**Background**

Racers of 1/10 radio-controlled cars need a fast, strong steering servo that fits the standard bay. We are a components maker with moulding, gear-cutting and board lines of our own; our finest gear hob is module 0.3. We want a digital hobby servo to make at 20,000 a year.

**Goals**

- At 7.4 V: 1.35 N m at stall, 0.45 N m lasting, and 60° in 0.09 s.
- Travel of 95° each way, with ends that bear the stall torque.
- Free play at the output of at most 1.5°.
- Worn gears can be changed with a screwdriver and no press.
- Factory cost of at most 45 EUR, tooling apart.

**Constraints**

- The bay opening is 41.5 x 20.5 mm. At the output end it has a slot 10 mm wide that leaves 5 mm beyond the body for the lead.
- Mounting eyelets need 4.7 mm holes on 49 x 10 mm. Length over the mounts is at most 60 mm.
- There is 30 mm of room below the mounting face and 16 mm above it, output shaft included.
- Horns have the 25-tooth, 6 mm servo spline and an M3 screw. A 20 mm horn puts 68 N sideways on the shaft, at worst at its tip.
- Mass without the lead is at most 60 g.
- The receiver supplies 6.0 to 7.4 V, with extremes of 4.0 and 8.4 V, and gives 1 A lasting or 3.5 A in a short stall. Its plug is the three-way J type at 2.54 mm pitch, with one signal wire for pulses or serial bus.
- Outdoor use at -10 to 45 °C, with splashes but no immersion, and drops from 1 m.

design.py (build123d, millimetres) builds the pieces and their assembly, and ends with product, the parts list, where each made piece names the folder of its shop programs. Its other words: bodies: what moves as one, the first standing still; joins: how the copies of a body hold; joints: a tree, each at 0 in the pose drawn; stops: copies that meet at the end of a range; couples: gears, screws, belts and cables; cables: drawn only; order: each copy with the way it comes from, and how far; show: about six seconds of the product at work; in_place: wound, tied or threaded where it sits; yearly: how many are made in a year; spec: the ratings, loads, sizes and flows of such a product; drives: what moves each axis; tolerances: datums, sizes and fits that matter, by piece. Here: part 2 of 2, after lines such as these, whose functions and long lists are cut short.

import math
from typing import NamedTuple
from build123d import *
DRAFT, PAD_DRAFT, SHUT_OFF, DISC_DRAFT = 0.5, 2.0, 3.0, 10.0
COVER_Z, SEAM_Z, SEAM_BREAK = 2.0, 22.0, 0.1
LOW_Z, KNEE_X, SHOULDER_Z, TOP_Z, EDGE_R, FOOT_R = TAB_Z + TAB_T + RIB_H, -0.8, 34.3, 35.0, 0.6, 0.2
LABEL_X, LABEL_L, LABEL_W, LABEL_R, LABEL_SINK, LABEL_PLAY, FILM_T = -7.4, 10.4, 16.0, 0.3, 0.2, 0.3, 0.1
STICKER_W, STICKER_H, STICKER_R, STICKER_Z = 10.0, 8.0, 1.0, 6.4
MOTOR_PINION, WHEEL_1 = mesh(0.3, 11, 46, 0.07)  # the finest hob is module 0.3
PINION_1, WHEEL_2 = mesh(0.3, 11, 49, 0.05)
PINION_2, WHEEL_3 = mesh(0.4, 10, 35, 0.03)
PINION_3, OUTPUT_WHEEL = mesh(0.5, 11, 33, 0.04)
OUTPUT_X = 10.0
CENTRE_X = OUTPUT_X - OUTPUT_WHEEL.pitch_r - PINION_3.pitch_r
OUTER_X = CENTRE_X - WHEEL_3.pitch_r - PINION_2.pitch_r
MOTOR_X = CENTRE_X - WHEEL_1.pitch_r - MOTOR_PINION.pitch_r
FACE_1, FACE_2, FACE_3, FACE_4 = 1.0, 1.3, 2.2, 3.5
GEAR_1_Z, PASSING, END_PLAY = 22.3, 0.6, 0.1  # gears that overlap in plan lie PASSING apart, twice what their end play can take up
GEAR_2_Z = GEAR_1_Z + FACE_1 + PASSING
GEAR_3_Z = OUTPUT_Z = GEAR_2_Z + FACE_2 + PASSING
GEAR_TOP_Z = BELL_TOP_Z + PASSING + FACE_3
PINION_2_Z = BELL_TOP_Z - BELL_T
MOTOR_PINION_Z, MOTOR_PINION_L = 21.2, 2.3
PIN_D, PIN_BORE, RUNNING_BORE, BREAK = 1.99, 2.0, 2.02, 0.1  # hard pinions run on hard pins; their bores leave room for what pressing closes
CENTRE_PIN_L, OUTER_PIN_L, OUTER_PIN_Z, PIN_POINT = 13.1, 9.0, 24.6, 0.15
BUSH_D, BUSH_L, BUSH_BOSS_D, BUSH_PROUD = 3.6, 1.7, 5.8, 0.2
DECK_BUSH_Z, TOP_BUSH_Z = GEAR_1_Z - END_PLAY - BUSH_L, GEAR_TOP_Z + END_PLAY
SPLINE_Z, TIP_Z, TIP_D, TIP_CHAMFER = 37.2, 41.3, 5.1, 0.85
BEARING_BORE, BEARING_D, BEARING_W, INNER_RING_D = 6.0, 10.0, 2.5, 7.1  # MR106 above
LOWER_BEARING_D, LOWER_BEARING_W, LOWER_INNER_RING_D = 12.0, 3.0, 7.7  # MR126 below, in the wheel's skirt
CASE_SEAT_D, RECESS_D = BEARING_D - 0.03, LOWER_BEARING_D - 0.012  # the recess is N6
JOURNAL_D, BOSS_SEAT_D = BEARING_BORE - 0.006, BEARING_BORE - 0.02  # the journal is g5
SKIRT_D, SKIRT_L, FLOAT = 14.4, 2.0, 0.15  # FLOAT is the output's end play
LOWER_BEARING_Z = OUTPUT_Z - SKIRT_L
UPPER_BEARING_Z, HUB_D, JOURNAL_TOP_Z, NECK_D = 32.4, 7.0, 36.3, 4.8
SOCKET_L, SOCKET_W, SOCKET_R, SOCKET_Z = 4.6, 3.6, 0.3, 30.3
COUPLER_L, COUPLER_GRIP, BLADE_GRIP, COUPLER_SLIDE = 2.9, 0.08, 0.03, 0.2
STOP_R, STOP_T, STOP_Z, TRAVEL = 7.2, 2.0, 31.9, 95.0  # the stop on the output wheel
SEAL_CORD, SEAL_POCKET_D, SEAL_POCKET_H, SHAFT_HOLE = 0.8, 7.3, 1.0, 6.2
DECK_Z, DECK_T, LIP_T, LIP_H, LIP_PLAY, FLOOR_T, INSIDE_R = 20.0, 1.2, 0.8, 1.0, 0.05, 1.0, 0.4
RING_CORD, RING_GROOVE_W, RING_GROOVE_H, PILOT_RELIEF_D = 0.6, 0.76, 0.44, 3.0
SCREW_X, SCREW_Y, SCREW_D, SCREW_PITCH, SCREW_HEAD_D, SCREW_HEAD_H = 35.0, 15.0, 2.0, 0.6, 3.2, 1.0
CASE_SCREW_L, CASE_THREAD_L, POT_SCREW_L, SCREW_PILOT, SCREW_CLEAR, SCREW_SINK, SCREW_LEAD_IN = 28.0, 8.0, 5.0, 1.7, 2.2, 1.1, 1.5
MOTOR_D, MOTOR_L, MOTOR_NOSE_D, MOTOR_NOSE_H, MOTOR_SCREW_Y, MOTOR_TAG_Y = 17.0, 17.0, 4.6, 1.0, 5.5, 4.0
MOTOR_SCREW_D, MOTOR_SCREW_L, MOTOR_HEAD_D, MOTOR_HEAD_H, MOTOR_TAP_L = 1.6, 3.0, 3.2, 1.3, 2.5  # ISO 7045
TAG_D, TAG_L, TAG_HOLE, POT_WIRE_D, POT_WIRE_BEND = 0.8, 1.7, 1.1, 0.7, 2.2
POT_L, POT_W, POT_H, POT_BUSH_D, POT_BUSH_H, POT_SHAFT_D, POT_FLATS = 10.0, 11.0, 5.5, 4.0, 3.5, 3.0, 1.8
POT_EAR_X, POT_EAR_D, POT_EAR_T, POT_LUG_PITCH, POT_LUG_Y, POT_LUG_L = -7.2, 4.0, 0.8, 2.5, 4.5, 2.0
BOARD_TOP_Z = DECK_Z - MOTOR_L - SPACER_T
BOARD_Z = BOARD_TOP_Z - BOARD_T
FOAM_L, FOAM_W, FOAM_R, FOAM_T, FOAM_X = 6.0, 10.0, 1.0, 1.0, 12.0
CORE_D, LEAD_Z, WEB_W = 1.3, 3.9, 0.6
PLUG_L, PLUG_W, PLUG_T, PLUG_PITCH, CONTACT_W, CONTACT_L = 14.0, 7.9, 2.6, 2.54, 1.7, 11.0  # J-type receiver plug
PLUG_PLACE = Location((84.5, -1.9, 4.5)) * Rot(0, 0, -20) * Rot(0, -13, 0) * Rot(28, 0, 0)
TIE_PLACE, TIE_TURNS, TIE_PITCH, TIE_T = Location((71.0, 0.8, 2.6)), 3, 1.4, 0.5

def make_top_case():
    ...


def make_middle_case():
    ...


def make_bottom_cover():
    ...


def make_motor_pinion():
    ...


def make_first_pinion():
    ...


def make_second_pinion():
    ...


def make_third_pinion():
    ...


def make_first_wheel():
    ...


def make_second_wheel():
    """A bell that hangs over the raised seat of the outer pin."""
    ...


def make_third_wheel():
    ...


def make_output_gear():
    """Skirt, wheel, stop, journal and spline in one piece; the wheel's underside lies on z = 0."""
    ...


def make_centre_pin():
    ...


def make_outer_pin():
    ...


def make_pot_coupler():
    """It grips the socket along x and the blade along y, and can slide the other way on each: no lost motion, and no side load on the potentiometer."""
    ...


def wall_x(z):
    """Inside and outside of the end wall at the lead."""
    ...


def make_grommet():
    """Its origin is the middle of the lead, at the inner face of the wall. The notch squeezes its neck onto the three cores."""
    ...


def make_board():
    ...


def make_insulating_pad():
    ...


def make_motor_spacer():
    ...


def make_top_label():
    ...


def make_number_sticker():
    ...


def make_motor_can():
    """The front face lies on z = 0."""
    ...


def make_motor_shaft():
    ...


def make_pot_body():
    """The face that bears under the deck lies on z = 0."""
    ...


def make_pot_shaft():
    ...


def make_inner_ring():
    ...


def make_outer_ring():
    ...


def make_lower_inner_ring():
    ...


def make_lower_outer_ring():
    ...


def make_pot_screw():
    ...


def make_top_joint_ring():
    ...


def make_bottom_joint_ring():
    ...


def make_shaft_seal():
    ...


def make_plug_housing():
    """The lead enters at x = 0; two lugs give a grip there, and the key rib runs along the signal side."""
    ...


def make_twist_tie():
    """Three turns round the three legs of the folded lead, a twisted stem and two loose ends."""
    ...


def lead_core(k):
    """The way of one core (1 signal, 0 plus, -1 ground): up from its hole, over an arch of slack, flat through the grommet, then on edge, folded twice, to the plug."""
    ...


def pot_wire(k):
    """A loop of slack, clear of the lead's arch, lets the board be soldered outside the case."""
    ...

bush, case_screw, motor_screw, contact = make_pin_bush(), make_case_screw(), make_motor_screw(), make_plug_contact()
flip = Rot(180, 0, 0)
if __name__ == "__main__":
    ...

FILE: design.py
    assembly = Compound(children=[
        Location((0, 0, 0)) * make_middle_case(),  # Middle case-1
        Location((0, 0, 0)) * make_top_case(),  # Top case-1
        Location((0, 0, 0)) * make_bottom_cover(),  # Bottom cover-1
        Location((CENTRE_X, 0, DECK_BUSH_Z)) * bush,  # Pin bush-1
        *[Location((x, 0, TOP_BUSH_Z)) * bush for x in (CENTRE_X, OUTER_X)],  # Pin bush
        Location((CENTRE_X, 0, DECK_BUSH_Z)) * make_centre_pin(),  # Centre pin-1
        Location((OUTER_X, 0, OUTER_PIN_Z)) * make_outer_pin(),  # Outer pin-1
        Location((MOTOR_X, 0, DECK_Z)) * make_motor_can(),  # Motor can-1
        Location((MOTOR_X, 0, DECK_Z)) * make_motor_shaft(),  # Motor shaft-1
        *[Location((MOTOR_X, y, DECK_Z + DECK_T)) * motor_screw for y in (MOTOR_SCREW_Y, -MOTOR_SCREW_Y)],  # Motor screw
        Location((MOTOR_X, 0, MOTOR_PINION_Z), (0, 0, 180)) * make_motor_pinion(),  # Motor pinion-1
        Location((CENTRE_X, 0, GEAR_1_Z)) * make_first_wheel(),  # First wheel-1
        Location((CENTRE_X, 0, GEAR_1_Z)) * make_first_pinion(),  # First pinion-1
        Location((OUTER_X, 0, GEAR_2_Z)) * make_second_wheel(),  # Second wheel-1
        Location((OUTER_X, 0, PINION_2_Z)) * make_second_pinion(),  # Second pinion-1
        Location((CENTRE_X, 0, GEAR_TOP_Z - FACE_3)) * make_third_wheel(),  # Third wheel-1
        Location((CENTRE_X, 0, GEAR_TOP_Z)) * flip * make_third_pinion(),  # Third pinion-1
        Location((OUTPUT_X, 0, OUTPUT_Z)) * make_output_gear(),  # Output gear-1
        Location((OUTPUT_X, 0, UPPER_BEARING_Z)) * make_inner_ring(),  # Bearing inner ring-1
        Location((OUTPUT_X, 0, UPPER_BEARING_Z)) * make_outer_ring(),  # Bearing outer ring-1
        Location((OUTPUT_X, 0, LOWER_BEARING_Z)) * make_lower_inner_ring(),  # Lower bearing inner ring-1
        Location((OUTPUT_X, 0, LOWER_BEARING_Z)) * make_lower_outer_ring(),  # Lower bearing outer ring-1
        Location((OUTPUT_X, 0, UPPER_BEARING_Z + BEARING_W + SEAL_POCKET_H / 2)) * make_shaft_seal(),  # Shaft seal-1
        Location((OUTPUT_X, 0, SOCKET_Z - COUPLER_L)) * make_pot_coupler(),  # Potentiometer coupler-1
        Location((OUTPUT_X, 0, DECK_Z)) * make_pot_body(),  # Potentiometer body-1
        Location((OUTPUT_X, 0, DECK_Z)) * make_pot_shaft(),  # Potentiometer shaft-1
        Location((OUTPUT_X + POT_EAR_X, 0, DECK_Z - POT_H)) * flip * make_pot_screw(),  # Potentiometer screw-1
        Location((MOTOR_X, 0, BOARD_TOP_Z)) * make_motor_spacer(),  # Motor spacer-1
        Location((0, 0, BOARD_Z)) * make_board(),  # Control board-1
        Location((FOAM_X, 0, FLOOR_T)) * make_insulating_pad(),  # Insulating pad-1
        Location((wall_x(LEAD_Z)[0], 0, LEAD_Z)) * make_grommet(),  # Grommet-1
        Location((0, 0, SEAM_Z + RING_GROOVE_H / 2)) * make_top_joint_ring(),  # Top joint ring-1
        Location((0, 0, COVER_Z - RING_GROOVE_H / 2)) * make_bottom_joint_ring(),  # Bottom joint ring-1
        *[Pos(0, 0, SCREW_SINK) * place * flip * case_screw for place in GridLocations(SCREW_X, SCREW_Y, 2, 2)],  # Case screw
        Location((LABEL_X, 0, TOP_Z - LABEL_SINK)) * make_top_label(),  # Top label-1
        Location((-wall_x(STICKER_Z)[1], 0, STICKER_Z), (0, -90 - DRAFT, 0)) * make_number_sticker(),  # Number sticker-1
        PLUG_PLACE * make_plug_housing(),  # Plug housing-1
        *[PLUG_PLACE * Pos(PLUG_L - 1 - CONTACT_L, k * PLUG_PITCH) * contact for k in (1, 0, -1)],  # Plug contact
        TIE_PLACE * make_twist_tie(),  # Twist tie-1
    ])

MOTOR = "coreless DC motor 17 x 17, shaft 2 with knurled end, 7.4 V, 30000 rpm, 1.13 ohm, 11 mN m at 4.8 A, with suppression capacitor"
POT = "servo potentiometer 5k linear, 220 deg track between end stops, flatted shaft 3"
BEARING = "ball bearing MR106, 6 x 10 x 2.5, radial play MC4"
LOWER_BEARING = "ball bearing MR126, open, 6 x 12 x 3, radial play MC5"
PLUG = "servo plug, J type, 3 crimp sockets at 2.54 mm, 3 A lasting"
CASE = {"material": "PBT-GF30", "finish": "black plastic"}
BRASS = {"material": "brass C360", "finish": "brass"}
HARD_STEEL = {"material": "case-hardening steel 16MnCr5", "finish": "steel"}
STEEL = {"material": "alloy steel 42CrMo4", "finish": "steel"}
PIN_STEEL = {"material": "bearing steel 100Cr6", "finish": "ground steel"}
LAND_Y, GROOVE_Y = 9.7, 9.1  # where the case joints and their grooves are gauged
GROOVE_BAND, SINTER_BAND, CENTRES_BAND = 0.08, 0.07, 0.12
Z, ABOVE, BELOW = [0, 0, 1], {"from": [0, 0, 1], "travel": 25}, {"from": [0, 0, -1], "travel": 35}


def forming_screw(length, thread):
    return {"bought": f"thread-forming screw for plastics 2 x {length:g}, small pan head, cross recess", "material": "steel", "finish": "zinc steel",
            "threads": [{"male": True, "d": SCREW_D, "pitch": -SCREW_PITCH, "from": [0, 0, thread - length], "to": [0, 0, -length]}]}


def hinge(name, x, z, **more):
    return {"name": name, "type": "hinge", "on": "frame", "moves": name, "at": [x, 0, z], "axis": Z, **more}


product = {
    "name": "Digital hobby servo, standard size, coreless, metal gears",
    "yearly": 20000,
    "pieces": {
        "Top case": {"folder": "top_case", **CASE},
        "Middle case": {"folder": "middle_case", **CASE},
        "Bottom cover": {"folder": "bottom_cover", **CASE},
        "Pin bush": {"folder": "pin_bush", **BRASS},
        "Centre pin": {"folder": "centre_pin", **PIN_STEEL},
        "Outer pin": {"folder": "outer_pin", **PIN_STEEL},
        "Motor pinion": {"folder": "motor_pinion", **BRASS},
        "First wheel": {"folder": "first_wheel", **BRASS},
        "First pinion": {"folder": "first_pinion", **HARD_STEEL},
        "Second wheel": {"folder": "second_wheel", **STEEL},
        "Second pinion": {"folder": "second_pinion", **HARD_STEEL},
        "Third wheel": {"folder": "third_wheel", **HARD_STEEL},
        "Third pinion": {"folder": "third_pinion", **HARD_STEEL},
        "Output gear": {"folder": "output_gear", "material": "stainless steel 420", "finish": "stainless steel"},
        "Potentiometer coupler": {"folder": "pot_coupler", "material": "acetal (POM)", "finish": "white plastic"},
        "Control board": {"folder": "control_board", "material": "FR4", "finish": "green plastic"},
        "Grommet": {"folder": "grommet", "material": "rubber NBR", "finish": "black rubber"},
        "Insulating pad": {"folder": "insulating_pad", "material": "foam", "finish": "dark grey foam"},
        "Motor spacer": {"folder": "motor_spacer", "material": "PET", "finish": "white plastic"},
        "Top label": {"folder": "top_label", "material": "PET", "finish": "black plastic"},
        "Number sticker": {"folder": "number_sticker", "material": "PET", "finish": "light grey plastic"},
        "Motor can": {"bought": MOTOR, "material": "steel, nickel plated", "finish": "nickel", "grams": 18,
                      "threads": [{"male": False, "d": MOTOR_SCREW_D, "pitch": 0.35, "from": [0, y, 0], "to": [0, y, -MOTOR_TAP_L]} for y in (MOTOR_SCREW_Y, -MOTOR_SCREW_Y)]},
        "Motor shaft": {"bought": MOTOR, "material": "stainless steel", "finish": "steel", "grams": 0.5},
        "Potentiometer body": {"bought": POT, "material": "PBT", "finish": "black plastic", "grams": 1.0},
        "Potentiometer shaft": {"bought": POT, "material": "acetal", "finish": "black plastic", "grams": 0.2},
        "Bearing inner ring": {"bought": BEARING, "material": "bearing steel", "finish": "steel", "grams": 0.2},
        "Bearing outer ring": {"bought": BEARING, "material": "bearing steel", "finish": "steel", "grams": 0.4},
        "Lower bearing inner ring": {"bought": LOWER_BEARING, "material": "bearing steel", "finish": "steel", "grams": 0.4},
        "Lower bearing outer ring": {"bought": LOWER_BEARING, "material": "bearing steel", "finish": "steel", "grams": 0.9},
        "Case screw": forming_screw(CASE_SCREW_L, CASE_THREAD_L),
        "Potentiometer screw": forming_screw(POT_SCREW_L, POT_SCREW_L),
        "Motor screw": {"bought": "ISO7045 M1.6x3"},  # set with thread lock
        "Shaft seal": {"bought": "O-ring 6 x 0.8, NBR", "material": "rubber NBR", "finish": "black rubber"},
        "Top joint ring": {"bought": "O-ring 30 x 0.6, NBR, 50 Shore A", "material": "rubber NBR", "finish": "black rubber"},
        "Bottom joint ring": {"bought": "O-ring 30 x 0.6, NBR, 50 Shore A", "material": "rubber NBR", "finish": "black rubber"},
        "Plug housing": {"bought": PLUG, "material": "PA6", "finish": "black plastic", "grams": 0.25},
        "Plug contact": {"bought": PLUG, "material": "phosphor bronze", "finish": "gold", "grams": 0.08},
        "Twist tie": {"bought": "twist tie 4 x 80, gold foil on soft wire", "material": "foil on steel wire", "finish": "gold", "grams": 0.15},
    },
    "bodies": {
        "frame": ["Middle case-1"],
        "output": ["Output gear-1", "Potentiometer coupler-1", "Potentiometer shaft-1", "Lower bearing outer ring-1", "Bearing inner ring-1"],
        "third gear": ["Third wheel-1", "Third pinion-1"],
        "second gear": ["Second wheel-1", "Second pinion-1"],
        "first gear": ["First wheel-1", "First pinion-1"],
        "rotor": ["Motor shaft-1", "Motor pinion-1"],
    },
    # Both gear pins are shut in between blind seats and need no join.
    # Pins and meshes run in lithium PAO grease with PTFE, NLGI 1, and heat paste fills the gap in the motor's cradle; both are left out
    "joins": [
        ["Pin bush-1", "Middle case-1", "overmould"], ["Pin bush-2", "Top case-1", "overmould"], ["Pin bush-3", "Top case-1", "overmould"],
        ["Motor pinion-1", "Motor shaft-1", "press"], ["First pinion-1", "First wheel-1", "press"],
        ["Second pinion-1", "Second wheel-1", "press"], ["Third pinion-1", "Third wheel-1", "press"],
        # each grips on two faces only, and can slide along them
        ["Potentiometer coupler-1", "Output gear-1", "press"], ["Potentiometer coupler-1", "Potentiometer shaft-1", "press"],
        ["Lower bearing outer ring-1", "Output gear-1", "press"], ["Bearing outer ring-1", "Top case-1", "press"],
        ["Control board-1", "Motor can-1", "solder"],
        # all three are self-adhesive
        ["Insulating pad-1", "Bottom cover-1", "glue"], ["Top label-1", "Top case-1", "glue"], ["Number sticker-1", "Middle case-1", "glue"],
    ],
    "joints": [
        hinge("output", OUTPUT_X, UPPER_BEARING_Z, range=[-TRAVEL, TRAVEL]),
        hinge("third gear", CENTRE_X, GEAR_3_Z), hinge("second gear", OUTER_X, PINION_2_Z), hinge("first gear", CENTRE_X, GEAR_1_Z), hinge("rotor", MOTOR_X, DECK_Z),
    ],
    "stops": [{"joint": "output", "at": end, "between": ["Output gear-1", "Top case-1"]} for end in (-TRAVEL, TRAVEL)],
    "couples": [
        {"follows": "third gear", "drive": "output", "ratio": -OUTPUT_WHEEL.teeth / PINION_3.teeth, "between": ["Third pinion-1", "Output gear-1"]},
        {"follows": "second gear", "drive": "third gear", "ratio": -WHEEL_3.teeth / PINION_2.teeth, "between": ["Second pinion-1", "Third wheel-1"]},
        {"follows": "first gear", "drive": "second gear", "ratio": -WHEEL_2.teeth / PINION_1.teeth, "between": ["First pinion-1", "Second wheel-1"]},
        {"follows": "rotor", "drive": "first gear", "ratio": -WHEEL_1.teeth / MOTOR_PINION.teeth, "between": ["Motor pinion-1", "First wheel-1"]},
    ],
    "drives": [{"joint": "output", "by": ["Motor can-1", "Motor shaft-1"], "rated": 0.45, "peak": 1.35, "speed": 667, "brake": False}],
    # Supply rail: the receiver's 2-cell pack, 6.0 to 7.4 V (4.0 to 8.4), 1 A lasting and 3.5 A for a short stall; red and black cores (22 AWG) to J1.2 and J1.3.
    # Logic rail: 3.3 V, 10 mA, from the regulator U1, for the controller U2 and the potentiometer.
    # Motor: H-bridge Q1 to Q4; its two tags are soldered into the board at M1. The controller reads its current on the shunt R13 and limits it to at most 4.8 A.
    # From that current and the thermistor R16 at the motor's end it reckons the winding's heat, and folds the torque back at 125 deg C (a stall: after about 3 s).
    # The motor's current times the bridge's duty is the receiver's share; the controller holds it to 3.5 A in a short stall and to 1 A lasting, electronics included.
    # Potentiometer: three wires to RV1; the wiper goes through a filter to the controller's converter.
    # Command: white core to J1.1, pulses or serial bus, both ways through a resistor and a TVS diode.
    # There is no brake, fan or stop button: cutting the supply frees the output.
    "cables": [
        *[{"d": CORE_D, "finish": f"{colour} plastic", "through": lead_core(k)} for k, colour in ((1, "white"), (0, "#a01420"), (-1, "black"))],
        *[{"d": POT_WIRE_D, "finish": f"{colour} plastic", "through": pot_wire(k)} for k, colour in ((-1, "red"), (0, "yellow"), (1, "green"))],
    ],
    "order": [
        {"put": ["Middle case-1"]},
        {"put": ["Pin bush-1"], **ABOVE},  # all three bushes are laid in the moulds and come with their cases
        {"put": ["Potentiometer body-1", "Potentiometer shaft-1"], **BELOW},
        {"put": ["Potentiometer screw-1"], **BELOW},
        {"group": "motor", "steps": [{"put": ["Motor can-1", "Motor shaft-1"]}, {"put": ["Motor pinion-1"], **ABOVE}]},
        {"put": ["@motor"], **BELOW},
        {"put": ["Motor screw-1", "Motor screw-2"], **ABOVE},
        {"put": ["Motor spacer-1"], **BELOW},
        {"put": ["Control board-1", "Grommet-1"], **BELOW},  # the lead, already soldered, ties them together
        {"put": ["Centre pin-1", "Outer pin-1"], **ABOVE},
        {"group": "gear 1", "steps": [{"put": ["First wheel-1"]}, {"put": ["First pinion-1"], **ABOVE}]},
        {"put": ["@gear 1"], **ABOVE},
        {"group": "gear 2", "steps": [{"put": ["Second wheel-1"]}, {"put": ["Second pinion-1"], **ABOVE}]},
        {"put": ["@gear 2"], **ABOVE},
        {"group": "output gear", "steps": [{"put": ["Output gear-1"]}, {"put": ["Potentiometer coupler-1"], **BELOW},
                                           {"put": ["Lower bearing inner ring-1", "Lower bearing outer ring-1"], **BELOW}]},
        {"put": ["@output gear"], **ABOVE},  # by hand, its stop toward the lead, with the potentiometer set to half its voltage
        {"group": "gear 3", "steps": [{"put": ["Third pinion-1"]}, {"put": ["Third wheel-1"], **ABOVE}]},
        {"put": ["@gear 3"], **ABOVE},
        {"put": ["Top joint ring-1"], **ABOVE},
        {"group": "top", "steps": [{"put": ["Top case-1"]}, {"put": ["Pin bush-2", "Pin bush-3"], **BELOW}, {"put": ["Shaft seal-1"], **BELOW},
                                   {"put": ["Bearing inner ring-1", "Bearing outer ring-1"], **BELOW}]},
        {"put": ["@top"], **ABOVE},
        {"group": "cover", "steps": [{"put": ["Bottom cover-1"]}, {"put": ["Insulating pad-1", "Bottom joint ring-1"], **ABOVE}]},
        {"put": ["@cover"], **BELOW},
        {"put": [f"Case screw-{n}" for n in range(1, 5)], **BELOW},
        {"put": ["Top label-1"], **ABOVE},
        {"put": ["Number sticker-1"], "from": [-1, 0, 0], "travel": 10},
        # the contacts are crimped on the cores first, then latched into the housing
        {"put": ["Plug housing-1", "Plug contact-1", "Plug contact-2", "Plug contact-3"], "from": [1, 0, 0], "travel": 20},
        {"put": ["Twist tie-1"], "in_place": "tied"},
    ],
    "show": [{"move": {"output": 60}, "seconds": 1.2}, {"move": {"output": -60}, "seconds": 1.6}, {"move": {"output": 90}, "seconds": 1.2},
             {"move": {"output": -90}, "seconds": 1.4}, {"move": {"output": 0}, "seconds": 0.8}],
    "tolerances": {
        "Output gear": {"general": "ISO 2768-mK", "datums": [[0, JOURNAL_D / 2, UPPER_BEARING_Z - OUTPUT_Z + BEARING_W / 2]], "features": [
            {"at": [JOURNAL_D / 2, 0, UPPER_BEARING_Z - OUTPUT_Z + BEARING_W / 2], "size": [-0.003, 0.002], "ra": 0.4},  # 6 g5
            {"at": [RECESS_D / 2, 0, LOWER_BEARING_W / 2 - SKIRT_L], "size": [-0.008, 0.003], "ra": 0.4},  # 12 N6
            *[{"at": [side * SOCKET_L / 2, 0, SOCKET_Z - COUPLER_L / 2 - OUTPUT_Z], "place": SINTER_BAND / 2} for side in (1, -1)]]},
        **{name: {"features": [{"at": [RUNNING_BORE / 2, 0, FACE_2], "size": [-0.005, 0.015]}]} for name in ("First pinion", "Second pinion", "Third pinion")},
        # The two moulded bearing seats are closer than general moulding: their cores are ground to size after the mould's trial, and each lot is gauged
        "Middle case": {"datums": [[0, LAND_Y, SEAM_Z], [OUTPUT_X + BOSS_SEAT_D / 2, 0, LOWER_BEARING_Z + LOWER_BEARING_W / 2]], "features": [
            {"at": [OUTPUT_X + BOSS_SEAT_D / 2, 0, LOWER_BEARING_Z + LOWER_BEARING_W / 2], "size": [-0.03, 0.01]},
            {"at": [CENTRE_X + BUSH_D / 2, 0, DECK_BUSH_Z + BUSH_L / 2], "position": CENTRES_BAND}]},
        "Top case": {"datums": [[0, LAND_Y, SEAM_Z], [OUTPUT_X + CASE_SEAT_D / 2, 0, UPPER_BEARING_Z + BEARING_W / 2]], "features": [
            {"at": [OUTPUT_X + CASE_SEAT_D / 2, 0, UPPER_BEARING_Z + BEARING_W / 2], "size": [-0.02, 0.02]},
            {"at": [CENTRE_X + BUSH_D / 2, 0, TOP_BUSH_Z + BUSH_L / 2], "position": CENTRES_BAND},
            {"at": [0, GROOVE_Y, SEAM_Z + RING_GROOVE_H], "place": GROOVE_BAND / 2}]},
        "Bottom cover": {"datums": [[0, LAND_Y, COVER_Z]], "features": [{"at": [0, GROOVE_Y, COVER_Z - RING_GROOVE_H], "place": GROOVE_BAND / 2}]},
    },
    "spec": {"grams": 54, "volts": 7.4, "mates": [["Output gear-1", "M3"]], "use": "vehicle, outdoor", "celsius": [-10, 45], "drop_mm": 1000,
             "loads": [{"joint": "output", "newton_metres": 1.35}, {"on": "Output gear-1", "newtons": 68, "way": [0, 1, 0], "at": [OUTPUT_X, 0, TIP_Z]}]},
}
